A regional education authority is tendering for a small robot car for school technology clubs. Pupils aged 12 and up will program it, add their own circuits and run it on dry indoor floors and wheelchair ramps. It is to be a round, two-wheel smart car chassis that steers by the difference of its wheel speeds.

Schools share the cars between classes. Pupils must be able to change the cells by hand, without tools, for charging outside the car. A teacher must be able to replace a drive with hand tools and no soldering. One switch within easy reach must stop both wheels. Pupils need an open area on top for soldering through-hole parts, and holes for M3 accessories.

This is a cheap product, and price weighs heavily in the award. The maker is a small electronics assembler that builds by hand with ordinary drivers. It can pay only for tools that open in one straight line, without side slides.

| Need | Target or limit |
|---|---|
| Volume | 3,000 a year |
| Payload | 250 g |
| Speed on the level, loaded | at least 0.45 m/s |
| Ramp, loaded | 1:12, tyres driving across its foot |
| Turn on the spot | inside a 145 mm circle |
| Height | 110 mm at most |
| Mass with cells | 300 g at most |
| Electrical rating | 7.4 V, 5 W |
| Peak torque at each wheel | 0.049 N·m |
| Running time at 5 W | at least 60 min |
| Outside supply | 7 to 9 V, 5.5 x 2.1 mm plug |
| Pupils' boards | Arduino Uno R3, or a driver module with M3 holes on a 35.6 mm square |
| Pupils' parts | 2.54 mm grid; USB 2.0 type A plug for 5 V |

## Design

**What the ramp and the lesson ask of the drives**

I expect a car of about 270 g. With the payload it weighs 0.52 kg x 9.81 = 5.1 N. The ramp takes 5.1 / 12 = 0.43 N. If rolling resistance is 5% of the weight, that adds 0.26 N. On a 21 mm wheel radius each motor then gives 0.69 x 0.021 / 2 = 7 mN·m.

An N20 gearmotor with a 51.45:1 spur gearbox gives 12 mN·m continuously, 49 mN·m stalled and 250 rpm without load. That covers the ramp and the peak torque.

**Wheel size and a shifted axle**

A 34 mm wheel would reach only 250 / 60 x π x 0.034 = 0.445 m/s without load, which is too slow. A 42 mm wheel reaches 0.55 m/s.

The wheels sit inside the round outline, in cut-outs 48.6 mm long that leave 3.3 mm ahead of and behind each tyre, seen from above. On the deck's diameter a cut-out would reach 24.3 mm forward. The front standoff holes begin at 25.4 - 1.6 = 23.8 mm, so the two would meet. I therefore put the axle 3.8 mm behind the centre, midway between the standoffs. That leaves 3.3 mm of board between each cut-out and hole. A 48 mm wheel with the same clearance would leave 0.3 mm.

The decks are 120 mm across. Turning about the shifted axle, the car sweeps 120 + 2 x 3.8 = 127.6 mm. Decks of 135 mm would still turn inside the limit, but three of them would add about 25 g and use up nearly all the mass allowance.

**Two balls that leave the load on the tyres**

Two wheels need a third support. The connectors and switch at the front put the weight ahead of the axle, so the main caster goes there, 53.8 mm ahead. Its 12 mm ball stands 0.6 mm above the tyres' underside, and the car leans 0.6° onto it.

With that ball alone, a hard start would tip the car back about 15° until the deck's rim struck the floor. A second ball at floor level would stop that, but would take load off the tyres at the foot of a ramp. So the rear ball, 46.2 mm behind the axle, is 9 mm across and hangs 4.1 mm off the floor, or 4.6 mm with the car leaning forward. A 1:12 slope rises 46.2 / 12 = 3.9 mm over that distance, which leaves 0.7 mm.

Both casters use the same acetal race, four 2 mm balls and two tapping screws. Only the housing and main ball differ.

**Three boards that are structure and circuit at once**

Two decks would be lighter. An Uno covers 68.6 x 53.3 mm, about a third of a deck, and would take the middle of the pupils' soldering area. Three decks separate the jobs: drives and cells on the base, a controller in the middle, pads and connectors on top.

All three are 1.6 mm FR4. The base and top need circuits anyway, and routing the middle deck from the same sheet needs no tool. Brass M3 standoffs hold them 30 mm apart. With 25 mm ones the middle deck's underside would be at 16 + 25 = 41 mm, below the tyres' tops at 42 mm. The top face ends up at 79.2 mm and the toggle's tip at about 97 mm.

The Uno and driver-module patterns overlap on the middle deck, so it takes one or the other.

**Holding a motor that has no feet**

Each motor lies flat on the base under a PA6 saddle with two M2 screws. If one wheel carried all 5.1 N, 11 mm out from the gearbox face, the motor would lever about its inner end. The saddle would have to hold 5.1 x 35 / 16 = 11 N. The stall torque, which tips the gearbox between edges about 10 mm apart, adds 49 / 10 = 5 N. Its feet start 0.4 mm off the deck, so the screws pull it tight. I estimate about 30 N of grip, still to be tested, also after the nylon has crept.

Inside the gearbox the shaft is steadied about 5 mm behind its front bush, so that bush takes 5.1 x (11 + 5) / 5 = 16 N. Its life under such a load is to be tested.

The hub is pressed onto the D-shaft. The flat carries the torque, and three crush ribs hold the hub on. The hollow natural-rubber tyre stretches over the hub and needs no glue.

**Cells that slide in from the rim**

Cells loaded from above would mean taking the decks apart. Each holder is open toward the rim instead, so a finger pushes the cell straight in and a ribbon draws it out. Two protected 14500 cells in series give 7.4 V x 0.8 Ah = 5.9 Wh. One lies ahead of the motors and one behind, which nearly balances them about the axle.

**Processes for 3,000 cars**

Clamps, hubs, races and holders are needed at 6,000 a year each, and the two caster housings at 3,000 each, which justifies injection moulds. Each part is shaped for a straight pull. The holder's floor is open under its clip, the caster cup takes its ball from above, and the clamp's ends lean 3° where the mould halves meet. The tyre is compression moulded round a loose mandrel. Motors, connectors, standoffs, balls and screws are bought.

**One switch, and sources that can't feed each other**

The battery, the jack and the terminal each have a fuse and a diode. The toggle at the front breaks the supply to the motor bridge and so stops both wheels. A diode keeps 5 V from a plugged-in controller out of the bridge. Each bridge limits its current to 0.36 A, the motor's stall current at 6 V, and a resettable fuse cuts off a lasting stall.

The 5 V supply gives up to 0.6 A, or 3 W. On top of 4.3 W for two stalled motors, that would make 7.3 W before losses and empty the cells in about 48 min. A small controller on the base, which pupils don't program, must therefore measure voltage and current behind the toggle and allow for the diode and fuse ahead of it. It must interrupt the bridge's input signals just enough to hold the car's whole draw to 5 W. A current-limiting switch must hold the 5 V supply to its 0.6 A. Neither limit is in the model yet. At about 80% efficiency the 5 V supply takes 3 / 0.8 = 3.8 W, so the USB socket would keep its supply and the motors would get the other 1.2 W.

A twelve-wire lead with keyed plugs runs from the base to the top deck through a 42 x 7 mm slot in the middle one. Each motor has two wires and its own plug.

**Build order and repair**

1. The base gets its sockets, cell holders, contacts and filled casters. The caster screws go in from above while the deck is open.
2. Wheels are pressed onto the motors. The drives are laid in, their clamps are set over them and screwed down from below, and they are plugged in.
3. Lower standoffs, middle deck and upper standoffs follow, then the finished top deck. The cells go in last.

To change a drive, a teacher unplugs it, removes two screws from below and slides it out sideways.

**Check against the brief**

- **Volume:** the moulds need no side slides and the car goes together by hand; assembly time at 3,000 a year is to be tested.
- **Payload:** met on the level with the load at the deck's centre or ahead of it; 2.5 N is a light load for four brass standoffs, and the drives are sized with it. More than a few millimetres behind the axle, it tips the car onto the rear ball. Whether a marked load area will do is still to be asked of the buyer.
- **Speed:** met by calculation, with 6 V at the motors. Rolling resistance takes 2.7 of 49 mN·m, which leaves about 236 rpm, or 0.52 m/s. For 0.45 m/s they need about 5.2 V; what nearly empty cells leave them has to be worked out.
- **Ramp:** torque is met, 7 against 12 mN·m, and the rear ball clears the foot by 0.7 mm if the tyres keep their shape. If they sink 0.4 mm under load, that is used up, so this and the balance are to be tested. A load 85 mm up shifts back 85 / 12 = 7 mm on the slope, but at the deck's centre it stands only 3.8 mm ahead of the axle. It can tip the car onto the rear ball, so heavy loads belong toward the front. If a balance sum with 250 g at the centre confirms this, weight must move forward before release.
- **Turning circle:** met, 127.6 against 145 mm.
- **Height:** met, 97 against 110 mm.
- **Mass:** 270 g estimated; to be confirmed by weighing.
- **Electrical rating:** missed as drawn. Two stalled motors take 2 x 6 x 0.36 = 4.3 W, and a full USB load makes that 4.3 + 3.8 = 8.1 W before other losses. The 5 W limit must be added. With a full USB load the motors will then share 1.2 W, so the car may fall below 0.45 m/s.
- **Peak torque:** met only nominally, 0.049 N·m at stall with 6 V at the motor and the full 0.36 A, so the current limit's tolerance must be settled; nearly empty cells give less, and so will a large USB load once the motors are cut back. With both wheels stalled at once, the 5 W limit will leave 0.7 W for losses; whether that is enough for full torque at both is to be tested.
- **Running time:** met by nominal capacity, 5.9 / 5 = 1.18 h, or 71 min. Until the 5 W limit is added, a USB load can shorten it. Cells worn below 60 / 71 = 85% of their capacity fall short and must be replaced.
- **Outside supply:** the plug fits. How hot the jack's diode gets at full current is to be tested.
- **Pupils' boards and parts:** met, with both hole patterns, 2.54 mm pads, eleven M3 holes on top and a type A socket, and with one board at a time on the middle deck.
- **Cells and stop switch:** met on the level, no tools for the cells and one toggle for both wheels. On the ramp 0.43 x 21 / 2 = 4.5 mN·m still pulls at each unpowered wheel; unless rolling resistance and gearbox drag hold it, a brake must be added.
- **Drive replacement:** no soldering if the spare comes with its leads and plug; reaching the motor plug between the decks is to be tested.
- **Dry floors:** suited; the motors are unsealed and must stay dry.
- **Price:** not costed; parts, moulds and labour must be priced before the bid.

Three more weak spots stay open:

- Without encoders the car drifts off a straight line until it is trimmed or given sensors. The buyer must say whether trimming is enough.
- A hard start rocks it back about 5°, so programs should ramp the speed; the controller's own must do so.
- The front housing's lip rides only 2.6 mm off the floor and stops at a higher square edge; the buyer has yet to name the highest sill.

design.py (build123d, millimetres) builds the pieces and their assembly, and ends with product, the parts list, where each made piece names the folder of its shop programs. Its other words: bodies: what moves as one, the first standing still; joins: how the copies of a body hold; joints: a tree, each at 0 in the pose drawn; holds_by: the pair that keeps a setting, or hand, or load; couples: gears, screws, belts and cables; rolls: how it runs on the floor; cables: drawn only; order: each copy with the way it comes from, and how far; show: about six seconds of the product at work; along: threaded on before the wire is fixed; carries: the load of its use; yearly: how many are made in a year; spec: the ratings, loads, sizes and flows of such a product; drives: what moves each axis; tools: tool points with their payload; unit: two parts of one bought reducer or screw. Part 1 of 2:

FILE: design.py
"""Round three-deck two-wheel robot chassis. The connector edge is the front (-y); the robot's left is +x."""

import math

from build123d import *


# Decks and standoffs
DECK_D, DECK_T, DECK_GAP = 120, 1.6, 30
PITCH = 2.54
M3_HOLE, M3_RING, M2_HOLE = 3.2, 4.0, 2.2
POST_X, POST_FRONT_Y, POST_REAR_Y = 16.5 * PITCH, -10 * PITCH, 13 * PITCH
POSTS = [(s * POST_X, y) for y in (POST_FRONT_Y, POST_REAR_Y) for s in (-1, 1)]
POST_AF, POST_CHAMFER = 5, 0.4
POST_THREAD, POST_PITCH, POST_TAP_DRILL = 3, 0.5, 2.5
POST_TAP_DEPTH, POST_DRILL_DEPTH, POST_SINK_D = 6.5, 8.5, 3.4
STUD_L, RELIEF_W, RELIEF_D = 6, 1.5, 2.3

# Wheels: the axle lies midway between the standoffs
TYRE_D, TYRE_W, TRACK = 42, 19, 88
AXLE_Y, AXLE_Z = (POST_FRONT_Y + POST_REAR_Y) / 2, TYRE_D / 2
TYRE_SHOULDER = 3
TYRE_WALL, TYRE_CROWN = 2.6, 3  # the beads stretch by less than half to leave the mould's mandrel
TREAD_COUNT, TREAD_W, TREAD_DEPTH, TREAD_SLANT, CENTRE_GROOVE = 18, 1.6, 1, 15, 1
RIM_W, RIM_BORE, SEAT_D, DRUM_D, WEB_T = 18, 23, 25.4, 27, 1.8
DRUM_W = TYRE_W - 2 * TYRE_WALL - 0.2
BEAD_D = SEAT_D - 1  # stretched 4% onto its seat
HUB_BOSS_D, HUB_VENT_D = 6, 1.5
HUB_RIBS, HUB_RIB_R, HUB_RIB_L, HUB_RIB_STEP = 3, 0.3, 5, 100  # slim crush ribs: the wheel goes on and comes off with about 70 N
HUB_CRUSH, HUB_PLAY = 0.1, 0.05  # a side: only the ribs and the flat grip, however the moulding scatters
SPOKES, SPOKE_T, ENCODER_TEETH, TOOTH_W, TOOTH_H = 6, 1, 12, 1.2, 1.2
SPOKE_OUT_H, SPOKE_IN_H, CAP_D, CAP_H, LEAD_IN = 4, 6, 4.8, 4.5, 0.3
DRAFT, ROOT_R = 1, 0.5  # of all mouldings

# N20 gearmotor
MOTOR_W, MOTOR_H, GEARBOX_L, CAN_L, END_CAP_L = 12, 10, 9, 13.8, 1.2
SHAFT_D, SHAFT_FLAT, SHAFT_L, SHAFT_ROUND_L, BUSH_D, BUSH_L = 3, 2.5, 9.3, 1, 3.9, 0.6
PLATE_T, MID_PLATE_Z, MOTOR_SCREW_X = 0.8, -5.6, 4.5
GEAR_MODULE, STAGES = 0.15, [(15, 32), (14, 33), (13, 35), (10, 38)]
LAYSHAFT, LAYSHAFT_D, SPINDLE_D, GEAR_PLAY = (3, 1.95), 0.8, 1, 0.06
GEARBOX_POSTS, TAG_X, TAG_L = [(-3.6, 3), (3.6, -3)], 3.5, 2
TYRE_CLEAR = 1.5
MOTOR_FACE_X = (TRACK - TYRE_W) / 2 - TYRE_CLEAR
HUB_NOSE = MOTOR_FACE_X + SHAFT_ROUND_L + 0.1 - TRACK / 2  # ends of the hub's bore, from the middle of the tyre
HUB_STOP = MOTOR_FACE_X + SHAFT_L - TRACK / 2

# Heights of the decks' undersides: the motors lie on the base
BASE_TOP = AXLE_Z - MOTOR_H / 2
BASE_Z = BASE_TOP - DECK_T
MIDDLE_Z = BASE_TOP + DECK_GAP
TOP_Z = MIDDLE_Z + DECK_T + DECK_GAP
TOP_FACE = TOP_Z + DECK_T

# Motor clamp
CLAMP_X, CLAMP_L, CLAMP_WALL, CLAMP_PLAY = 25, 12, 1.4, 0.2
CLAMP_DRAW = 0.4  # it still squeezes the thinnest gearbox when the nylon has swollen
CLAMP_END_DRAFT = 3  # the mould's halves shut on each other in line with its ends
CLAMP_SCREW_Y, EAR_D, EAR_T, NUT_POCKET_AF, NUT_POCKET_DEPTH = 9.8, 7.2, 3.2, 4.15, 1.4
CLAMP_ROOF, KEY_W, KEY_L, KEY_H = MOTOR_H - CLAMP_DRAW, 2.4, 7, 0.6
CLAMP_SCREWS = [(s * CLAMP_X, AXLE_Y + t * CLAMP_SCREW_Y) for s in (1, -1) for t in (-1, 1)]

# Casters
CASTER_Y, CASTER_SCREW_X, CASTER_D, CASTER_LIP_Z = 50, 8.25, 16, 3.2
BALL_D, SMALL_BALL_D, SMALL_BALLS, SMALL_BALL_ANGLE = 12, 2, 4, 35
BALL_LIFT, BALL_PLAY, SEAT_PLAY = 0.6, 0.15, 0.12  # the weight lies ahead of the axle, and it leans 0.6 degrees onto the front ball
CASTER_EAR_D, CASTER_EAR_H, CASTER_PILOT, CASTER_PILOT_L, CASTER_HOLE = 5.5, 7.7, 1.6, 6.9, 2.2
RACE_D, RACE_T, RACE_TAB_W, RACE_TAB_SPAN, RACE_TAB_T, TAB_PLAY = 12.2, 3, 2, 14, 1.2, 0.2
RACE_FLAT_X = RACE_D / 2 - 0.6  # a flat on the rim keeps the gate's stub clear of the housing
BALL_Z = BALL_D / 2 + BALL_LIFT
CASTER_H = BASE_Z - BALL_Z
SMALL_BALL_R = (BALL_D + SMALL_BALL_D) / 2 * math.sin(math.radians(SMALL_BALL_ANGLE))
SMALL_BALL_H = (BALL_D + SMALL_BALL_D) / 2 * math.cos(math.radians(SMALL_BALL_ANGLE))
# The rear caster only catches it when it rocks back. Its smaller ball stands 4.1 above the floor, so the tyres
# keep their load over a 3 mm edge and onto a 1:12 ramp
REAR_BALL_D = 9
REAR_CASTER_H = CASTER_H - SMALL_BALL_H + math.sqrt(((REAR_BALL_D + SMALL_BALL_D) / 2) ** 2 - SMALL_BALL_R**2)
CASTER_SCREWS = [(s * CASTER_SCREW_X, t * CASTER_Y) for t in (-1, 1) for s in (-1, 1)]

# Ringed M3 holes on the pad grid
FRONT_HOLES = [(s * 10 * PITCH, j * PITCH) for j in (-19, -10) for s in (-1, 1)]
REAR_HOLES = [(s * 10 * PITCH, 19 * PITCH) for s in (-1, 1)]
TOP_HOLES = FRONT_HOLES + REAR_HOLES + [(s * i * PITCH, j * PITCH) for i, j in ((10, 13), (20, 0)) for s in (-1, 1)] + [(0, 21 * PITCH)]
BASE_HOLES = [(s * i * PITCH, j * PITCH) for i, j in ((10, -19), (10, -14), (5, -16.5)) for s in (-1, 1)]
BASE_HOLES += REAR_HOLES

# Base deck
CUTOUT_L, CUTOUT_R = 48.6, 1.5  # for each wheel
MOTOR_SOCKETS = [(12, -5.6, 0), (-12, -5.6, 0)]
BASE_SOCKET = (0, 13.4, 180)

# Cell holders: each is open toward the rim, so a finger pushes its cell straight in and a ribbon draws it out
CELL_D, CELL_L, CELL_LIFT = 14.5, 52, 3.2  # a 14500 with its protection board, high enough to pass over the base's parts
CONTACT_T, CONTACT_W, CONTACT_H, CONTACT_TAB, CONTACT_HOLE, BUTTON_H = 0.4, 12, 14, 1.6, 1.8, 1
SPRING_FREE, SPRING_FITTED = 8.5, 4.6  # solid at 1.5, so it presses on cells from 49 to 53 long
HOLDER_WALL, HOLDER_H, HOLDER_FRONT, HOLDER_BACK, HOLDER_DRAFT = 1.6, 16, 8, 9, 0.5
HOLDER_RIBS_X, HOLDER_RIB_T, HOLDER_RAMP = (-23, -10, 10, 23), 1.1, 4
HOLDER_SCREW, HOLDER_BOSS_D, TAB_SLOT = (32.2, -4.5), 4.6, (1.4, 3)
CLIP_L, CLIP_BARB, CLIP_TIP, CLIP_WINDOW, CLIP_DRAFT, CELL_PLAY = 13, 0.7, 4.5, 5.2, 3, 0.05
RIBBON_X, RIBBON_W, RIBBON_T, RIBBON_TAB = -16.5, 8, 0.2, 22
CELL_Z = CELL_LIFT + CELL_D / 2
HOLDER_INSIDE = CELL_L + BUTTON_H + SPRING_FITTED + 2 * CONTACT_T
CONTACT_X = (HOLDER_INSIDE - CONTACT_T) / 2
CELL_PLUS_X = CONTACT_T + BUTTON_H - HOLDER_INSIDE / 2
HOLDERS = [(0, -22, 0), (0, 27.5, 180)]  # x, y, turn; before the turn plus is at -x and the mouth faces -y
HOLDER_SCREWS = [(s * HOLDER_SCREW[0], y + math.cos(math.radians(turn)) * HOLDER_SCREW[1]) for _, y, turn in HOLDERS for s in (-1, 1)]

# Middle deck
SWITCH_Y, SWITCH_HOLE, SWITCH_RING = -21 * PITCH, 6.2, 8
UNO_CORNER, UNO_PATTERN = (-33.2, -45.3), [(13.97, 2.54), (66.04, 7.62), (66.04, 35.56), (15.24, 50.8)]  # Arduino Uno R3
UNO_HOLES = [(UNO_CORNER[0] + x, UNO_CORNER[1] + y) for x, y in UNO_PATTERN]
MODULE_AT, MODULE_SPAN = (1.8, -20.5), 35.6  # a motor driver module
MODULE_HOLES = [(MODULE_AT[0] + s * MODULE_SPAN / 2, MODULE_AT[1] + t * MODULE_SPAN / 2) for s in (-1, 1) for t in (-1, 1)]
MIDDLE_HOLES = FRONT_HOLES + MODULE_HOLES
MIDDLE_HOLES += REAR_HOLES
TIE_HOLE_AT, TIE_HOLE, TIE_RING = (0, 14), 2, 3
LEAD_SLOT_Y, LEAD_SLOT_L, LEAD_SLOT_W = 22.5, 42, 7  # passes the deck lead's plug

# Top deck
CROSS_SLOT_Y, CROSS_SLOT_L, CROSS_SLOT_W = 10 * PITCH, 33, 7.6
SIDE_SLOT_X, SIDE_SLOT_L, SIDE_SLOT_W = 10.5 * PITCH, 31.5, 5.2
PAD, PAD_HOLE, EDGE_GAP, HEAD_ROOM = 2, 1, 0.5, 3.1
SMALL_PAD = 1.4  # beside a routed edge
USB_AT, JACK_AT, TERMINAL_AT = (-28.8, -32.6, -45), (-14.8, -41.8, 0), (13.9, -51.6, 0)  # x, y, turn
TOP_SOCKET, HOST_SOCKET = (3.5 * PITCH, 7 * PITCH, 180), (-6.5 * PITCH, 7 * PITCH, 180)  # under the deck
POWER_PATCH = (range(5, 8), range(-18, -14))  # columns and rows behind the terminal that are left to its fuse and diode
SWITCH_PADS = [(5 * PITCH, -18 * PITCH), (7 * PITCH, -38.9)]  # in that patch, for the toggle's two wires

# Connectors; pins are (x, y, hole) about each one's origin
USB_W, USB_H, USB_L, USB_WALL, USB_LIFT, USB_BACK = 13.1, 5.7, 14, 0.3, 1.3, 1  # USB 2.0 type A, opening 12.5 x 5.1
USB_MOUTH, USB_MID, USB_FOOT = USB_BACK - USB_L, USB_LIFT + USB_H / 2, (10, 3, USB_LIFT + USB_WALL)
USB_FINGER_X, USB_FINGER_Y, USB_FINGER_W = 3, USB_MOUTH + 1.2, 1.9
USB_DENT_Y, USB_DENT_L, USB_DENT_H, USB_FLAP_H, USB_FLAP_WRAP = USB_FINGER_Y + 2.2, 2, 0.5, 3.4, 2.2
USB_PINS = [(x, 0, 0.92) for x in (-3.5, -1, 1, 3.5)]
USB_LEGS = [(s * 6.57, -2.71, 2.3) for s in (-1, 1)]
JACK_W, JACK_H, JACK_L, JACK_BACK, JACK_FLANGE, JACK_AXIS = 9, 11, 14.2, 0.5, 3.3, 6.5
JACK_BORE, JACK_DEPTH, JACK_PIN_D = 6.3, 10, 2  # for a 5.5 x 2.1 plug
JACK_FRONT, JACK_LUG = JACK_BACK - JACK_L, (2.7, 0.6)
JACK_LUGS, JACK_SLOT = [(0, 0, 0), (0, -6, 0), (4.7, -3, 90)], (3, 1)  # x, y, turn of each slot
TERMINAL_W, TERMINAL_D, TERMINAL_H, TERMINAL_STEP = 10.2, 7.8, 10, 6
DOVETAIL_Y, DOVETAIL_W, DOVETAIL_H = 2.4, 1.4, 0.5
TERMINAL_PINS = [(s * 2.5, 0, 1.3) for s in (-1, 1)]
LEAD_PINS, HOST_PINS = [[((k - (ways - 1) / 2) * 2.5, 0, 0.95) for k in range(ways)] for ways in (12, 6)]  # JST XH
LEAD_NETS = ["VSW", "VIN", "A0", "A1", "A2", "A3", "+5V", "GND", "SCL", "MISO", "SDA", "RESET"]  # from pin 1
HOST_NETS = LEAD_NETS[:-len(HOST_PINS) - 1:-1]
LEAD_SIZE, HOST_SIZE, XH_Y, XH_POST = (32.4, 5.75, 7), (17.4, 5.75, 7), -0.5, 0.64
PH_PINS = [(x, 0, 0.75) for x in (-1, 1)]  # JST PH
PH_SIZE, PH_Y, PH_POST = (5.9, 4.5, 6), -0.55, 0.5
SOCKET_WALL, SOCKET_FLOOR, PLUG_PROUD, PIN_L = 0.7, 1.5, 2, 3.4
SOCKET_TAIL, CONTACT_GRIP = DECK_T + 0.1, 0.06  # tails are clipped flush; a plug's contacts spring onto the square posts

# Toggle switch, MTS-202
SWITCH_W, SWITCH_H, SWITCH_FRAME_T = 12.7, 9.6, 0.5
SWITCH_BUSH_D, SWITCH_BUSH_L, SWITCH_PIVOT, LEVER_L, LEVER_TILT = 6, 9, 7, 12.5, 12
LUG_W, LUG_T, LUG_L, LUG_X, LUG_Y = 2, 0.7, 4, 2.4, 4.7
SWITCH_WASHER_D, SWITCH_WASHER_T, SWITCH_NUT_AF, SWITCH_NUT_T = 10.2, 0.5, 8, 1.8

UP = (Align.CENTER, Align.CENTER, Align.MIN)
DOWN = (Align.CENTER, Align.CENTER, Align.MAX)
LEAN = math.tan(math.radians(DRAFT))


def turned(at, x, y):
    """A point of a part that stands at (x, y, turn), in the deck's coordinates."""
    a = math.radians(at[2])
    return at[0] + x * math.cos(a) - y * math.sin(a), at[1] + x * math.sin(a) + y * math.cos(a)


def pins_at(at, pins):
    return [(*turned(at, x, y), d) for x, y, d in pins]


def sized(points, d):
    return [(x, y, d) for x, y in points]


def drill(holes):
    """Cuts (x, y, diameter) holes from the open sketch."""
    for d in sorted({hole[2] for hole in holes}):
        with Locations([(x, y) for x, y, size in holes if size == d]):
            add(Face(Wire.make_circle(d / 2)), mode=Mode.SUBTRACT)


def pad_fits(x, y, w, h):
    """Whether a pad of the field keeps clear of the rim, the slots, the holes and the connectors."""
    def gap(cx, cy, long_x=0, long_y=0):
        return math.hypot(max(abs(x - cx) - (w + long_x) / 2, 0), max(abs(y - cy) - (h + long_y) / 2, 0))

    def under(at, half_w, front, back):
        corners = [turned((0, 0, -at[2]), x + s * w / 2 - at[0], y + t * h / 2 - at[1]) for s in (-1, 1) for t in (-1, 1)]
        return any(abs(u) < half_w and front < v < back for u, v in corners)

    return (
        math.hypot(abs(x) + w / 2, abs(y) + h / 2) < DECK_D / 2 - EDGE_GAP
        and all(gap(0, s * CROSS_SLOT_Y, long_x=CROSS_SLOT_L - CROSS_SLOT_W) > CROSS_SLOT_W / 2 + EDGE_GAP for s in (-1, 1))
        and all(gap(s * SIDE_SLOT_X, 0, long_y=SIDE_SLOT_L - SIDE_SLOT_W) > SIDE_SLOT_W / 2 + EDGE_GAP for s in (-1, 1))
        and all(gap(*hole) > M3_RING / 2 for hole in TOP_HOLES)
        and all(gap(*post) > HEAD_ROOM for post in POSTS)
        and gap(0, SWITCH_Y) > SWITCH_HOLE / 2 + EDGE_GAP
        and not under(USB_AT, USB_W / 2 + 0.4, -DECK_D, USB_BACK + 0.3)
        and all(gap(lx, ly) > d / 2 + 0.6 for lx, ly, d in pins_at(USB_AT, USB_LEGS))
        and not under(JACK_AT, JACK_W / 2 - 0.5, -DECK_D, 1.3)
        and gap(*turned(JACK_AT, *JACK_LUGS[2][:2]), long_y=JACK_SLOT[0] - JACK_SLOT[1]) > 1.3
        and not under(TERMINAL_AT, TERMINAL_W / 2 - 0.4, -DECK_D, TERMINAL_D / 2)
    )


def pad_field():
    """The prototyping pads as (x, y, width, height); those of the two sockets are left to them."""
    count, pads = int(DECK_D / 2 / PITCH), []
    pins = pins_at(TOP_SOCKET, LEAD_PINS) + pins_at(HOST_SOCKET, HOST_PINS)
    for j in range(-count, count + 1):
        for i in range(-count, count + 1):
            x, y = i * PITCH, j * PITCH
            sizes = [size for size in ((PAD, PAD), (SMALL_PAD, PAD), (PAD, SMALL_PAD), (SMALL_PAD, SMALL_PAD)) if pad_fits(x, y, *size)]
            taken = (i in POWER_PATCH[0] and j in POWER_PATCH[1]) or any(math.dist((x, y), pin[:2]) < PITCH / 2 for pin in pins)
            if sizes and not taken:
                pads.append((x, y, *sizes[0]))
    return pads


# ---------------------------------------------------------------- made pieces

def make_base_deck():
    with BuildPart() as deck:
        with BuildSketch() as plan:
            Circle(DECK_D / 2)
            with Locations([(s * (MOTOR_FACE_X + DECK_D / 4), AXLE_Y) for s in (-1, 1)]):
                RectangleRounded(DECK_D / 2, CUTOUT_L, CUTOUT_R, mode=Mode.SUBTRACT)
            drill(sized(POSTS + BASE_HOLES, M3_HOLE) + sized(CASTER_SCREWS, CASTER_HOLE))
            drill(sized(CLAMP_SCREWS + HOLDER_SCREWS, M2_HOLE))
            drill([pin for at in HOLDERS for pin in pins_at(at, [(s * CONTACT_X, 0, CONTACT_HOLE) for s in (-1, 1)])])
            drill(pins_at(BASE_SOCKET, LEAD_PINS) + [pin for at in MOTOR_SOCKETS for pin in pins_at(at, PH_PINS)])
        extrude(plan.sketch, DECK_T)
    return deck.part


def make_middle_deck():
    with BuildPart() as deck:
        with BuildSketch() as plan:
            Circle(DECK_D / 2)
            with Locations((0, LEAD_SLOT_Y)):
                SlotOverall(LEAD_SLOT_L, LEAD_SLOT_W, mode=Mode.SUBTRACT)
            drill(sized(POSTS + MIDDLE_HOLES + UNO_HOLES, M3_HOLE) + [(0, SWITCH_Y, SWITCH_HOLE), (*TIE_HOLE_AT, TIE_HOLE)])
        extrude(plan.sketch, DECK_T)
    return deck.part


def make_top_deck():
    with BuildPart() as deck:
        with BuildSketch() as plan:
            Circle(DECK_D / 2)
            with GridLocations(0, 2 * CROSS_SLOT_Y, 1, 2):
                SlotOverall(CROSS_SLOT_L, CROSS_SLOT_W, mode=Mode.SUBTRACT)
            with GridLocations(2 * SIDE_SLOT_X, 0, 2, 1):
                SlotOverall(SIDE_SLOT_L, SIDE_SLOT_W, rotation=90, mode=Mode.SUBTRACT)
            with Locations([Location(turned(JACK_AT, x, y), turn) for x, y, turn in JACK_LUGS]):
                SlotOverall(*JACK_SLOT, mode=Mode.SUBTRACT)
            drill(sized(POSTS + TOP_HOLES, M3_HOLE) + [(0, SWITCH_Y, SWITCH_HOLE)])
            drill(pins_at(USB_AT, USB_PINS + USB_LEGS) + pins_at(TERMINAL_AT, TERMINAL_PINS))
            drill(pins_at(TOP_SOCKET, LEAD_PINS) + pins_at(HOST_SOCKET, HOST_PINS) + sized(SWITCH_PADS, PAD_HOLE))
        field = [Wire.make_circle(PAD_HOLE / 2, Plane((x, y, 0))) for x, y, _, _ in pad_field()]
        extrude(Face(plan.face().outer_wire(), [*plan.face().inner_wires(), *field]), DECK_T, dir=(0, 0, 1), clean=False)
    return deck.part


def clamp_channel():
    """The room for the gearmotor under the clamp, seen along the motor."""
    with BuildSketch(Plane.YZ) as channel:
        Trapezoid(MOTOR_W + CLAMP_PLAY + 2 * CLAMP_ROOF * LEAN, CLAMP_ROOF, 90 - DRAFT, align=(Align.CENTER, Align.MIN))
        fillet(channel.vertices().group_by(Axis.Y)[-1], ROOT_R)
    return channel.sketch


def clamp_side():
    """The clamp's saddle, seen across the motor."""
    with BuildSketch(Plane.XZ) as side:
        Trapezoid(CLAMP_L, CLAMP_ROOF + CLAMP_WALL, 90 - CLAMP_END_DRAFT, align=(Align.CENTER, Align.MIN))
    return side.sketch


def make_motor_clamp():
    """A saddle over the gearmotor, which runs along x. Its feet start a little off the deck: the screws draw them down, and it springs tight."""
    key_x = MOTOR_FACE_X + (MID_PLATE_Z - GEARBOX_L + PLATE_T) / 2 - CLAMP_X
    with BuildPart() as clamp:
        with BuildSketch():
            Rectangle(CLAMP_L, MOTOR_W + CLAMP_PLAY + 2 * (CLAMP_WALL + CLAMP_ROOF * LEAN))
        extrude(amount=CLAMP_ROOF + CLAMP_WALL, taper=DRAFT)
        extrude(clamp_side(), MOTOR_W, both=True, mode=Mode.INTERSECT)
        fillet(clamp.edges().group_by(Axis.Z)[-1].filter_by(Axis.X), 0.8)
        with BuildSketch():
            SlotCenterToCenter(2 * CLAMP_SCREW_Y, EAR_D, rotation=90)
        extrude(amount=EAR_T, taper=DRAFT)
        fillet([edge for edge in clamp.edges().filter_by(Axis.X) if math.isclose(edge.center().Z, EAR_T)], ROOT_R)
        extrude(clamp_channel(), CLAMP_L, both=True, mode=Mode.SUBTRACT)
        with Locations((key_x, -MOTOR_W / 2 - CLAMP_PLAY, CLAMP_ROOF)):  # drops between two gearbox plates, and ends short of the first gear
            Box(KEY_W, KEY_L, KEY_H, align=(Align.CENTER, Align.MIN, Align.MAX))
        with BuildSketch(Plane.XY.offset(EAR_T - NUT_POCKET_DEPTH)):
            with GridLocations(0, 2 * CLAMP_SCREW_Y, 1, 2):
                RegularPolygon(NUT_POCKET_AF / 2, 6, major_radius=False)  # for an M2 lock nut
        extrude(amount=NUT_POCKET_DEPTH + ROOT_R, mode=Mode.SUBTRACT)
        with GridLocations(0, 2 * CLAMP_SCREW_Y, 1, 2):
            Cylinder(M2_HOLE / 2, EAR_T, align=UP, mode=Mode.SUBTRACT)
    return clamp.part


def make_wheel_hub():
    """Axis z, pointing away from the motor; z = 0 is the middle of the tyre."""
    rim, drum, web, boss = RIM_W / 2, DRUM_W / 2, WEB_T / 2, HUB_BOSS_D / 2
    with BuildPart() as hub:
        with BuildSketch(Plane.XZ) as section:
            Polygon((0, 0), (DRUM_D / 2, 0), (DRUM_D / 2 - drum * LEAN, drum), (SEAT_D / 2, drum), (SEAT_D / 2, rim - LEAD_IN), (SEAT_D / 2 - LEAD_IN, rim),
                    (RIM_BORE / 2, rim), (RIM_BORE / 2 - rim * LEAN, web), (0, web), align=None)
            mirror(about=Plane.XZ)
            Polygon((0, 0), (0, HUB_NOSE), (boss + HUB_NOSE * LEAN, HUB_NOSE), (boss, 0), align=None)
            fillet([v for v in section.vertices() if v.X > 1 and math.isclose(abs(v.Y), web, abs_tol=0.01)], ROOT_R)
        revolve(axis=Axis.Z)
        for way, spoke_h in ((1, SPOKE_OUT_H), (-1, SPOKE_IN_H)):
            with BuildSketch(Plane.XY.offset(way * web)):
                with PolarLocations((boss - 1 + RIM_BORE / 2) / 2, SPOKES):
                    Rectangle(RIM_BORE / 2 - boss + 1.4, SPOKE_T)
            extrude(amount=way * spoke_h, taper=DRAFT / 2)
        with BuildSketch(Plane.XY.offset(web)):
            Circle(CAP_D / 2)
        extrude(amount=CAP_H, taper=DRAFT)
        with BuildSketch(Plane.XY.offset(-web)):  # vanes for an optical encoder
            with PolarLocations(RIM_BORE / 2 - TOOTH_H / 2 + 0.2, ENCODER_TEETH, start_angle=180 / ENCODER_TEETH):
                Rectangle(TOOTH_H + 0.4, TOOTH_W)
        extrude(amount=web - rim, taper=DRAFT / 2)
        for end, ribbed in ((HUB_STOP - HUB_RIB_L, False), (HUB_STOP, True)):  # fits the N20's 3 mm D-shaft; the ribs grip its end and push its flat home
            with BuildSketch(Plane.XY.offset(HUB_NOSE)):
                Circle(SHAFT_D / 2 + HUB_PLAY)
                with Locations((0, SHAFT_FLAT - SHAFT_D / 2)):
                    Rectangle(SHAFT_D, SHAFT_D, align=(Align.CENTER, Align.MIN), mode=Mode.SUBTRACT)
                if ribbed:
                    with PolarLocations(SHAFT_D / 2 - HUB_CRUSH + HUB_RIB_R, HUB_RIBS, 270 - (HUB_RIBS - 1) * HUB_RIB_STEP / 2, HUB_RIBS * HUB_RIB_STEP):
                        Circle(HUB_RIB_R, mode=Mode.SUBTRACT)
            extrude(amount=end - HUB_NOSE, mode=Mode.SUBTRACT)
        with Locations((0, 0, HUB_NOSE)):
            Cone(SHAFT_D / 2 + LEAD_IN, SHAFT_D / 2 + LEAD_IN - 1, 1, align=UP, mode=Mode.SUBTRACT)
        with Locations((0, 0, HUB_STOP)):
            Cone(HUB_VENT_D / 2, HUB_VENT_D / 2 + rim * LEAN, rim, align=UP, mode=Mode.SUBTRACT)
    return hub.part


def make_tyre():
    """A hollow tyre whose two beads sit either side of the hub's drum."""
    r, inner_r, inner_w = TYRE_D / 2, TYRE_D / 2 - TYRE_CROWN, TYRE_W - 2 * TYRE_WALL
    with BuildPart() as tyre:
        with BuildSketch(Plane.XZ) as section:
            with Locations((BEAD_D / 2, 0)):
                Rectangle(r - BEAD_D / 2, TYRE_W, align=(Align.MIN, Align.CENTER))
            fillet(section.vertices().group_by(Axis.X)[-1], TYRE_SHOULDER)
            RectangleRounded(2 * inner_r, inner_w, TYRE_SHOULDER - TYRE_WALL + 0.5, mode=Mode.SUBTRACT)
            with Locations((r, 0)):
                Rectangle(2 * TREAD_DEPTH, CENTRE_GROOVE, mode=Mode.SUBTRACT)
        revolve(axis=Axis.Z)
        with BuildPart(mode=Mode.PRIVATE) as groove:
            with BuildSketch(Plane.YZ.offset(r - TREAD_DEPTH + 0.1)):
                sweep_back = TYRE_W / 4 * math.tan(math.radians(TREAD_SLANT))
                wave = [(sweep_back * (k % 2), (k - 2) * TYRE_W / 4) for k in range(5)]
                Polygon(*[(y + TREAD_W / 2, z) for y, z in wave], *[(y - TREAD_W / 2, z) for y, z in wave[::-1]], align=None)
            extrude(amount=2 * TREAD_DEPTH)
        with PolarLocations(0, TREAD_COUNT, start_angle=180 / TREAD_COUNT):
            add(groove.part, mode=Mode.SUBTRACT)
    return tyre.part


def caster_lip(ball_d):
    """How far a housing reaches below its ball's centre."""
    return (BALL_Z - CASTER_LIP_Z) * ball_d / BALL_D


def caster_housing(ball_d, height):
    """A cup about the ball's centre, height below the deck. The ball goes in from above, and the lip keeps it. Both sizes take the same race and screws."""
    r, bore, lip, knee = (ball_d + CASTER_D - BALL_D) / 2, ball_d / 2 + BALL_PLAY, caster_lip(ball_d), RACE_T + TAB_PLAY
    top_r, top_bore = CASTER_D / 2 + CASTER_H * LEAN, BALL_D / 2 + BALL_PLAY + CASTER_H * LEAN / 2
    with BuildPart() as housing:
        with BuildSketch(Plane.XZ):
            Circle(r)
            Rectangle(2 * r, 2 * lip, mode=Mode.INTERSECT)
            Polygon((0, 0), (r, 0), (top_r - knee * LEAN, height - knee), (top_r, height), (0, height), align=None)
            split(bisect_by=Plane.YZ)
        revolve(axis=Axis.Z)
        with BuildSketch(Plane.XY.offset(height)):
            with GridLocations(2 * CASTER_SCREW_X, 0, 2, 1):
                Circle(CASTER_EAR_D / 2)
        extrude(amount=-CASTER_EAR_H, taper=DRAFT)
        if ball_d == BALL_D:  # the ears blend into the straight cup
            fillet([edge for edge in housing.edges().filter_by(GeomType.BSPLINE) if edge.length > CASTER_EAR_H / 2], ROOT_R)
        with BuildSketch(Plane.XZ):
            Circle(bore)
            Polygon((0, 0), (bore, 0), (top_bore - knee * LEAN / 2, height - knee), (top_bore, height), (0, height), align=None)
            Rectangle(2 * math.sqrt(bore**2 - (lip - 0.5) ** 2), 2 * r)
            split(bisect_by=Plane.YZ)
        revolve(axis=Axis.Z, mode=Mode.SUBTRACT)
        with Locations([(s * CASTER_SCREW_X, 0, height) for s in (-1, 1)]):
            Cylinder(CASTER_PILOT / 2, CASTER_PILOT_L, align=DOWN, mode=Mode.SUBTRACT)
            Cone(CASTER_PILOT / 2, CASTER_PILOT / 2 + LEAD_IN, LEAD_IN, align=DOWN, mode=Mode.SUBTRACT)
        with BuildSketch(Plane.XY.offset(height)):  # notches for the race's tabs
            RectangleRounded(RACE_TAB_W + TAB_PLAY, RACE_TAB_SPAN + TAB_PLAY, ROOT_R)
        extrude(amount=-RACE_TAB_T - TAB_PLAY, taper=DRAFT, mode=Mode.SUBTRACT)
    return housing.part


def make_caster_housing():
    return caster_housing(BALL_D, CASTER_H)


def make_rear_caster_housing():
    return caster_housing(REAR_BALL_D, REAR_CASTER_H)


def make_caster_race():
    """Lies under the base deck in the housing's mouth, and seats the small balls; origin at the main ball's centre."""
    pocket, inset = SMALL_BALL_D / 2 + SEAT_PLAY, 1 - 2 * SEAT_PLAY / (BALL_D + SMALL_BALL_D)  # each ball touches its seat in line with the load
    with BuildPart() as race:
        with BuildSketch(Plane.XY.offset(CASTER_H)):
            Circle(RACE_D / 2)
            with Locations((RACE_FLAT_X, 0)):
                Rectangle(RACE_D, RACE_D, align=(Align.MIN, Align.CENTER), mode=Mode.SUBTRACT)
        extrude(amount=-RACE_T, taper=DRAFT)
        with BuildSketch(Plane.XY.offset(CASTER_H)):
            RectangleRounded(RACE_TAB_W, RACE_TAB_SPAN, ROOT_R)
        extrude(amount=-RACE_TAB_T, taper=DRAFT)
        Sphere(BALL_D / 2 + 0.4, mode=Mode.SUBTRACT)
        with Locations((0, 0, CASTER_H - REAR_CASTER_H)):  # room for the rear ball
            Sphere(REAR_BALL_D / 2 + 0.25, mode=Mode.SUBTRACT)
        with Locations((0, 0, SMALL_BALL_H * inset)):
            with PolarLocations(SMALL_BALL_R * inset, SMALL_BALLS, start_angle=45):
                Sphere(pocket, arc_size1=0, align=UP, mode=Mode.SUBTRACT)
                Cylinder(pocket, SMALL_BALL_D, align=DOWN, mode=Mode.SUBTRACT)
    return race.part


def clip_window(height):
    """The room under the holder's clip, from the deck up: open below, so that the mould needs no slide."""
    with BuildPart() as room:
        with BuildSketch(Plane.XZ.offset(CLIP_WINDOW)):
            Trapezoid(CLIP_L, height, 90 - CLIP_DRAFT, align=(Align.CENTER, Align.MIN))
        extrude(amount=-CLIP_WINDOW - 2 * HOLDER_BACK)
    return room.part


def make_cell_holder():
    """A floor, a back and two ends, open toward -y. The cell slides up the ribs and under a clip that arches over it."""
    lean = math.tan(math.radians(HOLDER_DRAFT))
    outer = HOLDER_BACK - CELL_Z * lean
    inner, barb_z = CELL_D / 2 + CELL_PLAY, CELL_D / 2 - CLIP_BARB
    barb_y = math.sqrt(inner**2 - barb_z**2)
    window = clip_window(CELL_Z + HOLDER_BACK)
    with BuildPart(mode=Mode.PRIVATE) as clip:
        with BuildSketch(Plane.YZ):
            with Locations((0, CELL_Z)):
                Circle(outer)
                Circle(inner, mode=Mode.SUBTRACT)
                Polygon((-CLIP_TIP, barb_z + (CLIP_TIP - barb_y) * barb_y / barb_z), (-barb_y, barb_z), (0, 0), (outer + 1, 0), (outer + 1, outer + 1), (-CLIP_TIP, outer + 1),
                        align=None, mode=Mode.INTERSECT)  # its tip slopes up as a lead-in
            Polygon((inner + CELL_Z * lean, 0), (HOLDER_BACK, 0), (outer, CELL_Z), (inner, CELL_Z), align=None)
        extrude(amount=CLIP_L, both=True)
        add(window, mode=Mode.INTERSECT)
    with BuildPart() as holder:
        with BuildSketch():
            with Locations((0, -HOLDER_FRONT)):
                Rectangle(HOLDER_INSIDE + 2 * HOLDER_WALL, HOLDER_FRONT + HOLDER_BACK, align=(Align.CENTER, Align.MIN))
        extrude(amount=HOLDER_H, taper=HOLDER_DRAFT)
        with BuildSketch(Plane.XY.offset(HOLDER_WALL)):
            with Locations((0, CELL_D / 2 + 2 * RIBBON_T)):
                Rectangle(HOLDER_INSIDE, 2 * CELL_D, align=(Align.CENTER, Align.MAX))
        extrude(amount=HOLDER_H, taper=-HOLDER_DRAFT, mode=Mode.SUBTRACT)
        with BuildSketch(Plane.XY.offset(CELL_Z)):  # the back ends level with the cell's axis
            Rectangle(HOLDER_INSIDE + 2 * (CELL_Z - HOLDER_WALL) * lean, 2 * CELL_D)
        extrude(amount=HOLDER_H, taper=-HOLDER_DRAFT, mode=Mode.SUBTRACT)
        fillet([edge for edge in holder.edges().filter_by(Axis.X) if math.isclose(edge.center().Z, HOLDER_WALL) and edge.center().Y > 0], ROOT_R)
        add(window, mode=Mode.SUBTRACT)
        add(clip.part)
        for x in HOLDER_RIBS_X:
            with BuildSketch(Plane.YZ.offset(x)):
                Polygon((1 - HOLDER_FRONT, HOLDER_WALL), (outer - 1, HOLDER_WALL), (outer - 1, CELL_LIFT), (HOLDER_RAMP - HOLDER_FRONT, CELL_LIFT), align=None)
            extrude(amount=HOLDER_RIB_T / 2, both=True)
        screws = [(s * HOLDER_SCREW[0], HOLDER_SCREW[1]) for s in (-1, 1)]
        with BuildSketch():
            with Locations(screws):
                Circle(HOLDER_BOSS_D / 2)
        extrude(amount=CASTER_PILOT_L + 1, taper=DRAFT)
        with Locations(screws):  # for the same screws as the casters'
            Cylinder(CASTER_PILOT / 2, CASTER_PILOT_L, align=UP, mode=Mode.SUBTRACT)
            Cone(CASTER_PILOT / 2 + LEAD_IN, CASTER_PILOT / 2, LEAD_IN, align=UP, mode=Mode.SUBTRACT)
        with GridLocations(HOLDER_INSIDE - TAB_SLOT[0], 0, 2, 1):  # for the contacts' tabs
            Box(*TAB_SLOT, HOLDER_WALL, align=UP, mode=Mode.SUBTRACT)
        with Locations((RIBBON_X, 0)):  # the ribbon's end lies between floor and deck
            Box(RIBBON_W + 0.4, 2 * CELL_D, RIBBON_T, align=UP, mode=Mode.SUBTRACT)
    return holder.part


# ---------------------------------------------------------------- bought: the gearmotor, shaft along +z from its face

def pitch_radius(teeth):
    return teeth * GEAR_MODULE / 2 - GEAR_PLAY


def make_gearbox_frame():
    with BuildPart() as frame:
        for z in (-PLATE_T, MID_PLATE_Z, -GEARBOX_L):
            with BuildSketch(Plane.XY.offset(z)):
                RectangleRounded(MOTOR_W, MOTOR_H, 0.8)
            extrude(amount=PLATE_T)
        with Locations(GEARBOX_POSTS):
            Cylinder(1.1, GEARBOX_L, align=DOWN)
        with Locations(LAYSHAFT):
            Cylinder(LAYSHAFT_D / 2, GEARBOX_L, align=DOWN)
        Cylinder(BUSH_D / 2, BUSH_L, align=UP)
        Cylinder((SHAFT_D + GEAR_PLAY) / 2, 2 * PLATE_T, mode=Mode.SUBTRACT)
        with Locations((0, 0, -2 * PLATE_T)):
            Cylinder(pitch_radius(STAGES[2][0]) + GEAR_PLAY / 2, GEARBOX_L - 3 * PLATE_T, align=DOWN, mode=Mode.SUBTRACT)
        Cylinder((SPINDLE_D + GEAR_PLAY) / 2, GEARBOX_L, align=DOWN, mode=Mode.SUBTRACT)
        with GridLocations(2 * MOTOR_SCREW_X, 0, 2, 1):
            Cylinder(0.8, PLATE_T, align=DOWN, mode=Mode.SUBTRACT)  # M1.6
    return frame.part


def make_motor_can():
    with BuildPart() as can:
        with BuildSketch(Plane.XY.offset(-GEARBOX_L)):
            Circle(MOTOR_W / 2)
            Rectangle(MOTOR_W, MOTOR_H, mode=Mode.INTERSECT)
        extrude(amount=-CAN_L)
        with Locations((0, 0, -GEARBOX_L - 1)):  # the bore between the magnets
            Cylinder(4.3, CAN_L, align=DOWN, mode=Mode.SUBTRACT)
        Cylinder((SPINDLE_D + GEAR_PLAY) / 2, 2 * GEARBOX_L, align=DOWN, mode=Mode.SUBTRACT)
    return can.part


def make_motor_end_cap():
    z = -GEARBOX_L - CAN_L
    with BuildPart() as cap:
        with BuildSketch(Plane.XY.offset(z)):
            Circle(MOTOR_W / 2)
            Rectangle(MOTOR_W, MOTOR_H, mode=Mode.INTERSECT)
        extrude(amount=-END_CAP_L)
        with Locations((0, 0, z - END_CAP_L)):
            Cylinder(2.5, 1.2, align=DOWN)
            with GridLocations(2 * TAG_X, 0, 2, 1):
                Box(0.3, 1.5, TAG_L, align=DOWN)
        with Locations((0, 0, z)):
            Cylinder((SPINDLE_D + GEAR_PLAY) / 2, END_CAP_L + 0.6, align=DOWN, mode=Mode.SUBTRACT)
    return cap.part


def make_motor_rotor():
    with BuildPart() as rotor:
        with BuildSketch(Plane.XY.offset(-GEARBOX_L - 2.5)):  # three poles
            Circle(4)
            with PolarLocations(3.5, 3):
                Rectangle(3, 1, mode=Mode.SUBTRACT)
        extrude(amount=-7)
        with Locations((0, 0, -GEARBOX_L - CAN_L + 0.1)):
            Cylinder(1.2, 3, align=UP)  # commutator
        with Locations((0, 0, -7)):
            Cylinder(pitch_radius(STAGES[0][0]), 1.1, align=DOWN)
            Cylinder(SPINDLE_D / 2, GEARBOX_L + CAN_L + END_CAP_L - 7, align=DOWN)
    return rotor.part


def gear_cluster(stage, z, wheel_w, length, pin_d):
    """The wheel of one stage with the pinion of the next, as pitch cylinders without teeth"""
    with BuildPart() as gear:
        with Locations((0, 0, z)):
            Cylinder(pitch_radius(STAGES[stage][1]), wheel_w, align=UP)
            Cylinder(pitch_radius(STAGES[stage + 1][0]), length, align=UP)
            Cylinder((pin_d + GEAR_PLAY) / 2, length, align=UP, mode=Mode.SUBTRACT)
    return gear.part


def make_first_gear():
    return gear_cluster(0, -8.1, 1, 2.4, LAYSHAFT_D)


def make_second_gear():
    return gear_cluster(1, -6.8, 1.1, 3.7, SPINDLE_D)


def make_third_gear():
    return gear_cluster(2, -4.7, 1.4, 3.8, LAYSHAFT_D)


def make_output_shaft():
    with BuildPart() as shaft:
        with Locations((0, 0, -PLATE_T - 0.1)):
            Cylinder(SHAFT_D / 2, SHAFT_L + PLATE_T + 0.1, align=UP)
            chamfer(shaft.edges().sort_by(Axis.Z)[-1], 0.3)
            Cylinder(pitch_radius(STAGES[3][1]), 2.1, align=DOWN)
            Cylinder(SPINDLE_D / 2, 5.9, align=DOWN)
        with Locations((0, SHAFT_FLAT - SHAFT_D / 2, SHAFT_ROUND_L)):
            Box(SHAFT_D, SHAFT_D, SHAFT_L, align=(Align.CENTER, Align.MIN, Align.MIN), mode=Mode.SUBTRACT)
    return shaft.part


# ---------------------------------------------------------------- bought: connectors, on z = 0 with the mouth toward -y

def make_usb_shell():
    with BuildPart() as shell:
        with BuildSketch(Plane.XZ.offset(-USB_BACK)):
            with Locations((0, USB_MID)):
                RectangleRounded(USB_W, USB_H, 0.6)
                RectangleRounded(USB_W - 2 * USB_WALL, USB_H - 2 * USB_WALL, 0.3, mode=Mode.SUBTRACT)
        extrude(amount=USB_L)
        for turn, reach, width in ((0, USB_H / 2, 11), (90, USB_W / 2, 3.8), (180, USB_H / 2, 11), (270, USB_W / 2, 3.8)):  # flared lips
            with BuildSketch(Plane(Location((0, USB_MOUTH, USB_MID), (0, turn, 0)) * Plane.YZ.location)):
                Polygon((0.2, reach), (0, reach), (-0.5, reach + 0.5), (-0.7, reach + 0.3), (-0.1, reach - USB_WALL), (0.2, reach - USB_WALL), align=None)
            extrude(amount=width / 2, both=True)
        with BuildSketch(Plane.XY.offset(USB_LIFT + USB_H)):  # two spring fingers
            with Locations([(s * USB_FINGER_X, USB_FINGER_Y) for s in (-1, 1)]):
                Rectangle(2.8, 7.5, align=(Align.CENTER, Align.MIN))
            with Locations([(s * USB_FINGER_X, USB_FINGER_Y + 0.5) for s in (-1, 1)]):
                Rectangle(USB_FINGER_W, 7.5, align=(Align.CENTER, Align.MIN), mode=Mode.SUBTRACT)
        extrude(amount=-USB_WALL, mode=Mode.SUBTRACT)
        for s in (-1, 1):  # each is creased into a catch for the plug
            for drop, mode in ((USB_WALL, Mode.ADD), (0, Mode.SUBTRACT)):
                with BuildSketch(Plane.YZ.offset(s * USB_FINGER_X)):
                    with Locations((USB_DENT_Y, USB_LIFT + USB_H - drop)):
                        Polygon((-USB_DENT_L / 2, 0), (0, -USB_DENT_H), (USB_DENT_L / 2, 0), align=None)
                extrude(amount=USB_FINGER_W / 2, both=True, mode=mode)
        with BuildSketch(Plane.XY.offset(USB_MID)):  # the back flap, folded round both sides
            with Locations((0, USB_BACK + USB_WALL)):
                Rectangle(USB_W + 2 * USB_WALL, USB_FLAP_WRAP + USB_WALL, align=(Align.CENTER, Align.MAX))
            with Locations((0, USB_BACK)):
                Rectangle(USB_W, USB_FLAP_WRAP, align=(Align.CENTER, Align.MAX), mode=Mode.SUBTRACT)
        extrude(amount=USB_FLAP_H / 2, both=True)
        with BuildSketch(Plane.YZ):  # a finger in each side
            with Locations((USB_FINGER_Y, USB_MID)):
                Rectangle(6.5, 2.6, align=(Align.MIN, Align.CENTER))
            with Locations((USB_FINGER_Y + 0.5, USB_MID)):
                Rectangle(6.5, 1.7, align=(Align.MIN, Align.CENTER), mode=Mode.SUBTRACT)
        extrude(amount=USB_W, both=True, mode=Mode.SUBTRACT)
        with Locations((0, USB_BACK, 0)):
            Box(*USB_FOOT, align=(Align.CENTER, Align.MAX, Align.MIN), mode=Mode.SUBTRACT)
        with Locations([(math.copysign(USB_W - USB_WALL, x) / 2, y, USB_LIFT + 0.6) for x, y, _ in USB_LEGS]):
            Box(USB_WALL, 1.8, USB_LIFT + 0.6 + PIN_L, align=DOWN)
    return shell.part


def make_usb_insert():
    with BuildPart() as insert:
        with BuildSketch(Plane.XZ.offset(-USB_BACK)):
            with Locations((0, USB_MID)):
                RectangleRounded(USB_W - 2 * USB_WALL, USB_H - 2 * USB_WALL, 0.3)
        extrude(amount=5)
        with Locations((0, USB_MOUTH + 0.5, USB_MID + 0.1)):
            Box(11.1, USB_L - 1, 1.84, align=(Align.CENTER, Align.MIN, Align.MIN))
        with Locations((0, USB_BACK, 0)):
            Box(*USB_FOOT, align=(Align.CENTER, Align.MAX, Align.MIN))
        with Locations([(x, y) for x, y, _ in USB_PINS]):
            Box(0.6, 0.3, PIN_L, align=DOWN)
    return insert.part


def make_jack_body():
    with BuildPart() as body:
        with BuildSketch(Plane.XZ.offset(-JACK_BACK + 0.8)):
            Rectangle(JACK_W - 1, JACK_AXIS, align=(Align.CENTER, Align.MIN))
            with Locations((0, JACK_AXIS)):
                Circle((JACK_W - 1) / 2)
        extrude(amount=JACK_L - JACK_FLANGE)
        with Locations((0, JACK_FRONT, 0)):
            Box(JACK_W, JACK_FLANGE, JACK_H, align=(Align.CENTER, Align.MIN, Align.MIN))
        with BuildSketch(Plane.XZ.offset(-JACK_FRONT)):
            with Locations((0, JACK_AXIS)):
                Circle(JACK_BORE / 2)
        extrude(amount=-JACK_DEPTH, mode=Mode.SUBTRACT)
        add([make_jack_pin(), make_jack_spring()], mode=Mode.SUBTRACT)
    return body.part


def make_jack_pin():
    with BuildPart() as pin:
        with BuildSketch(Plane.XZ):
            with Locations((0, JACK_AXIS)):
                Circle(JACK_PIN_D / 2)
        extrude(amount=-JACK_FRONT - 1)
        fillet(pin.edges().sort_by(Axis.Y)[0], 0.8)
        with Locations((0, 0, -PIN_L)):
            Box(*JACK_LUG, PIN_L + JACK_AXIS + 1.2, align=UP)
    return pin.part


def make_jack_spring():
    """The sleeve contact and the break contact that it rests on, each with its lug."""
    (_, sleeve_y, _), (side_x, side_y, _) = JACK_LUGS[1:]
    floor = JACK_AXIS - JACK_BORE / 2
    with BuildPart() as spring:
        with Locations((0, sleeve_y, floor)):
            Box(*JACK_LUG, floor + PIN_L, align=DOWN)
        with Locations((0, JACK_FRONT + 3, floor - 0.1)):
            Box(2.4, 9, 0.4, align=(Align.CENTER, Align.MIN, Align.MIN))
        with Locations((0, side_y, floor - 0.4)):
            Box(side_x, 2.4, 0.4, align=(Align.MIN, Align.CENTER, Align.MIN))
        with Locations((side_x, side_y, floor)):
            Box(*JACK_LUG[::-1], floor + PIN_L, align=DOWN)
    return spring.part


def make_terminal_block():
    half = TERMINAL_D / 2
    with BuildPart() as block:
        with BuildSketch(Plane.YZ):
            Polygon((-half, 0), (half, 0), (half, TERMINAL_STEP), (half - 0.9, TERMINAL_H), (1.2 - half, TERMINAL_H), (0.5 - half, TERMINAL_STEP + 0.3), (-half, TERMINAL_STEP), align=None)
        extrude(amount=TERMINAL_W / 2, both=True)
        for s, mode in ((-1, Mode.ADD), (1, Mode.SUBTRACT)):  # dovetails and their grooves, by which blocks join up
            with BuildSketch():
                with Locations([(s * TERMINAL_W / 2 - DOVETAIL_H / 2, t * DOVETAIL_Y) for t in (-1, 1)]):
                    Trapezoid(DOVETAIL_W, DOVETAIL_H, 70, rotation=-90)
            extrude(amount=TERMINAL_STEP, mode=mode)
        with Locations([(x, -half, 1.2) for x, _, _ in TERMINAL_PINS]):  # wire entries
            Box(3.8, 2, 4, align=(Align.CENTER, Align.MIN, Align.MIN), mode=Mode.SUBTRACT)
        with Locations([(x, y) for x, y, _ in TERMINAL_PINS]):
            with Locations((0, 0, 1.2)):
                Box(3.4, 4, 4, align=UP, mode=Mode.SUBTRACT)
                Cylinder(0.5, 2, align=DOWN, mode=Mode.SUBTRACT)
            with Locations((0, 0, TERMINAL_H)):
                Cylinder(1.9, 5, align=DOWN, mode=Mode.SUBTRACT)
    return block.part


def make_terminal_clamp():
    """Cage, slotted screw and pin of one pole."""
    with BuildPart() as clamp:
        with Locations((0, 0, 1.2)):
            Box(3.4, 4, 4, align=UP)
            Cylinder(0.5, 1.2 + PIN_L, align=DOWN)
        with Locations((0, 0, 3)):
            Box(2.6, 4, 2.6, mode=Mode.SUBTRACT)
        with Locations((0, 0, TERMINAL_H - 0.8)):
            Cylinder(1.25, 5, align=DOWN)
            Cylinder(1.8, 1.8, align=DOWN)
            Box(0.6, 4, 1.4, rotation=(0, 0, -35), mode=Mode.SUBTRACT)
    return clamp.part


def socket(size, y, pins, post):
    """A shrouded header with a keyway for its plug."""
    with BuildPart() as header:
        with Locations((0, y)):
            Box(*size, align=UP)
        with Locations((0, y, SOCKET_FLOOR)):
            Box(size[0] - 2 * SOCKET_WALL, size[1] - 2 * SOCKET_WALL, size[2], align=UP, mode=Mode.SUBTRACT)
            Box(1.2, size[1], size[2], align=(Align.CENTER, Align.MIN, Align.MIN), mode=Mode.SUBTRACT)
        with Locations([(px, py, -SOCKET_TAIL) for px, py, _ in pins]):
            Box(post, post, SOCKET_TAIL + size[2] - 1, align=UP)
    return header.part


def plug(size, y, pins, post):
    """Its crimp housing, as seated."""
    height = size[2] - SOCKET_FLOOR + PLUG_PROUD
    with BuildPart() as housing:
        with Locations((0, y, SOCKET_FLOOR)):
            Box(size[0] - 2 * SOCKET_WALL, size[1] - 2 * SOCKET_WALL, height, align=UP)
            Box(1, size[1] / 2, height, align=(Align.CENTER, Align.MIN, Align.MIN))
        with Locations((0, y, size[2] + PLUG_PROUD)):
            Box(size[0], size[1] - 2 * SOCKET_WALL, 0.8, align=DOWN)
        with Locations([(px, py) for px, py, _ in pins]):
            Box(post - CONTACT_GRIP, post - CONTACT_GRIP, size[2] - 0.5, align=UP, mode=Mode.SUBTRACT)
    return housing.part


def make_lead_socket():
    return socket(LEAD_SIZE, XH_Y, LEAD_PINS, XH_POST)


def make_lead_plug():
    return plug(LEAD_SIZE, XH_Y, LEAD_PINS, XH_POST)


def make_host_socket():
    return socket(HOST_SIZE, XH_Y, HOST_PINS, XH_POST)


def make_motor_socket():
    return socket(PH_SIZE, PH_Y, PH_PINS, PH_POST)

def make_motor_plug():
    return plug(PH_SIZE, PH_Y, PH_PINS, PH_POST)


# ---------------------------------------------------------------- bought: the toggle, z = 0 at the deck's underside

def make_switch_body():
    with BuildPart() as body:
        with BuildSketch(Plane.XY.offset(-SWITCH_FRAME_T)):
            RectangleRounded(SWITCH_W, SWITCH_W, 0.4)
        extrude(amount=SWITCH_FRAME_T - SWITCH_H)
    return body.part


def make_switch_bush():
    with BuildPart() as bush:
        Box(SWITCH_W - 1, SWITCH_W - 1, SWITCH_FRAME_T, align=DOWN)
        Cylinder(SWITCH_BUSH_D / 2, SWITCH_BUSH_L, align=UP)  # M6 x 0.75
        chamfer(bush.edges().sort_by(Axis.Z)[-1], 0.4)
        with Locations((0, 0, SWITCH_PIVOT)):
            Sphere(1.95, mode=Mode.SUBTRACT)
            Cylinder(1.7, SWITCH_BUSH_L, align=UP, mode=Mode.SUBTRACT)
    return bush.part


def make_switch_lever():
    with BuildPart() as lever:
        Sphere(1.9)
        Cone(1.1, 1.45, LEVER_L - 1.45, align=UP)
        with Locations((0, 0, LEVER_L - 1.45)):
            Sphere(1.45, arc_size1=0, align=UP)
    return lever.part


def make_switch_lug():
    with BuildPart() as lug:
        with BuildSketch(Plane.XZ) as outline:
            Rectangle(LUG_W, LUG_L, align=(Align.CENTER, Align.MAX))
            fillet(outline.vertices().group_by(Axis.Y)[0], 0.5)
            with Locations((0, 1.4 - LUG_L)):
                SlotOverall(1.6, 1, rotation=90, mode=Mode.SUBTRACT)
        extrude(amount=LUG_T / 2, both=True)
    return lug.part


def make_switch_washer():
    with BuildPart() as washer:
        Cylinder(SWITCH_WASHER_D / 2, SWITCH_WASHER_T, align=UP)
        Hole(SWITCH_HOLE / 2)
    return washer.part


def make_lock_washer():
    with BuildPart() as washer:
        with BuildSketch():
            Circle(SWITCH_WASHER_D / 2 - 0.2)
            Circle(SWITCH_HOLE / 2, mode=Mode.SUBTRACT)
            with PolarLocations(SWITCH_HOLE / 2, 8):
                Rectangle(2, 1.2, mode=Mode.SUBTRACT)
        extrude(amount=SWITCH_WASHER_T)
    return washer.part


def hex_nut(af, height, d):
    corner, land = af / math.sqrt(3), af / 2
    bevel = (corner - land) * math.tan(math.radians(30))
    with BuildPart() as nut:
        with BuildSketch():
            RegularPolygon(land, 6, major_radius=False)
        extrude(amount=height)
        with BuildSketch(Plane.XZ):
            Polygon((d / 2, 0), (land - 0.05, 0), (corner + 0.05, bevel), (corner + 0.05, height - bevel), (land - 0.05, height), (d / 2, height), align=None)
        revolve(axis=Axis.Z, mode=Mode.INTERSECT)
    return nut.part


def make_clamp_nut():
    """M2 with a nylon insert."""
    with BuildPart() as nut:
        add(hex_nut(4, 1.6, 2))
        with Locations((0, 0, 1.6)):
            Cone(1.9, 1.6, 0.6, align=UP)
            Cylinder(1, 0.6, align=UP, mode=Mode.SUBTRACT)
    return nut.part


def make_switch_nut():
    return hex_nut(SWITCH_NUT_AF, SWITCH_NUT_T, SWITCH_BUSH_D)


# ---------------------------------------------------------------- bought: cells, balls and fasteners

def standoff(stud):
    """Hexagon spacer, tapped M3 at the top; at the bottom it has a stud or is tapped too."""
    corner, r = POST_AF / math.sqrt(3), POST_THREAD / 2
    cone = POST_TAP_DRILL / 2 / math.tan(math.radians(59))
    with BuildPart() as post:
        with BuildSketch():
            RegularPolygon(POST_AF / 2, 6, major_radius=False)
        extrude(amount=DECK_GAP)
        for end in (Plane.XZ, Plane((0, 0, DECK_GAP), x_dir=(1, 0, 0), z_dir=(0, 1, 0))):
            with BuildSketch(end):
                Polygon((corner - POST_CHAMFER, 0), (corner + 1, 0), (corner + 1, POST_CHAMFER + 1), align=None)
                if end.origin.Z or not stud:
                    Polygon((0, 0), (POST_SINK_D / 2, 0), (r, POST_SINK_D / 2 - r), (r, POST_TAP_DEPTH), (POST_TAP_DRILL / 2, POST_TAP_DEPTH),
                            (POST_TAP_DRILL / 2, POST_DRILL_DEPTH), (0, POST_DRILL_DEPTH + cone), align=None)
            revolve(axis=Axis.Z, mode=Mode.SUBTRACT)
        if stud:
            with BuildSketch(Plane.XZ):
                Polygon((0, 0), (0, -STUD_L), (r - POST_CHAMFER, -STUD_L), (r, POST_CHAMFER - STUD_L), (r, -RELIEF_W),
                        (RELIEF_D / 2, -RELIEF_W), (RELIEF_D / 2, 0), align=None)
            revolve(axis=Axis.Z)
    return post.part


def make_lower_standoff():
    return standoff(stud=False)


def make_upper_standoff():
    return standoff(stud=True)


def contact(way):
    """A plate at one end of the holder, with a solder tab that goes through the base; way is the sign of its x."""
    face = Plane((way * (CONTACT_X - CONTACT_T / 2), 0, CELL_Z), z_dir=(-way, 0, 0))
    with BuildPart() as plate:
        with BuildSketch(Plane.YZ.offset(way * CONTACT_X)) as outline:
            with Locations((0, HOLDER_WALL)):
                Rectangle(CONTACT_W, CONTACT_H, align=(Align.CENTER, Align.MIN))
                fillet(outline.vertices(), 1)
                Rectangle(CONTACT_TAB, HOLDER_WALL + PIN_L, align=(Align.CENTER, Align.MAX))
        extrude(amount=CONTACT_T / 2, both=True)
        with Locations(face):
            if way < 0:
                Cone(3.2, 2.2, BUTTON_H, align=UP)
            else:  # the conical coil, as the cell presses it
                Cone(4.5, 2.5, SPRING_FITTED, align=UP)
                Cone(3.9, 1.9, SPRING_FITTED, align=UP, mode=Mode.SUBTRACT)
    return plate.part


def make_plus_contact():
    return contact(-1)


def make_minus_contact():
    return contact(1)


def make_cell_ribbon():
    """From under the holder's floor, round its front edge and the back of the cell, to a tab near the rim."""
    r, edge = CELL_D / 2, -HOLDER_FRONT
    with BuildPart() as ribbon:
        with BuildSketch(Plane.YZ.offset(RIBBON_X)):
            with Locations((0, CELL_Z)):
                Circle(r + RIBBON_T)
                Circle(r, mode=Mode.SUBTRACT)
            split(bisect_by=Plane.YZ)
            with Locations((0, CELL_Z + r)):
                Rectangle(RIBBON_TAB, RIBBON_T, align=(Align.MAX, Align.MIN))
            Polygon((edge - RIBBON_T, 0), (r, 0), (r, RIBBON_T), (edge, RIBBON_T), (edge, HOLDER_WALL), (0, CELL_LIFT - RIBBON_T), (0, CELL_LIFT),
                    (edge - RIBBON_T, HOLDER_WALL + RIBBON_T), align=None)
        extrude(amount=RIBBON_W / 2, both=True)
    return ribbon.part


def make_cell():
    """A 14500 cell with its protection board."""
    with BuildPart() as cell:
        Cylinder(CELL_D / 2, CELL_L - 1.2, align=UP)
        chamfer(cell.edges().filter_by(GeomType.CIRCLE), 0.4)
        Cylinder(2.55, CELL_L, align=UP)
    return cell.part


def ball(d):
    with BuildPart() as steel:
        Sphere(d / 2)
    return steel.part
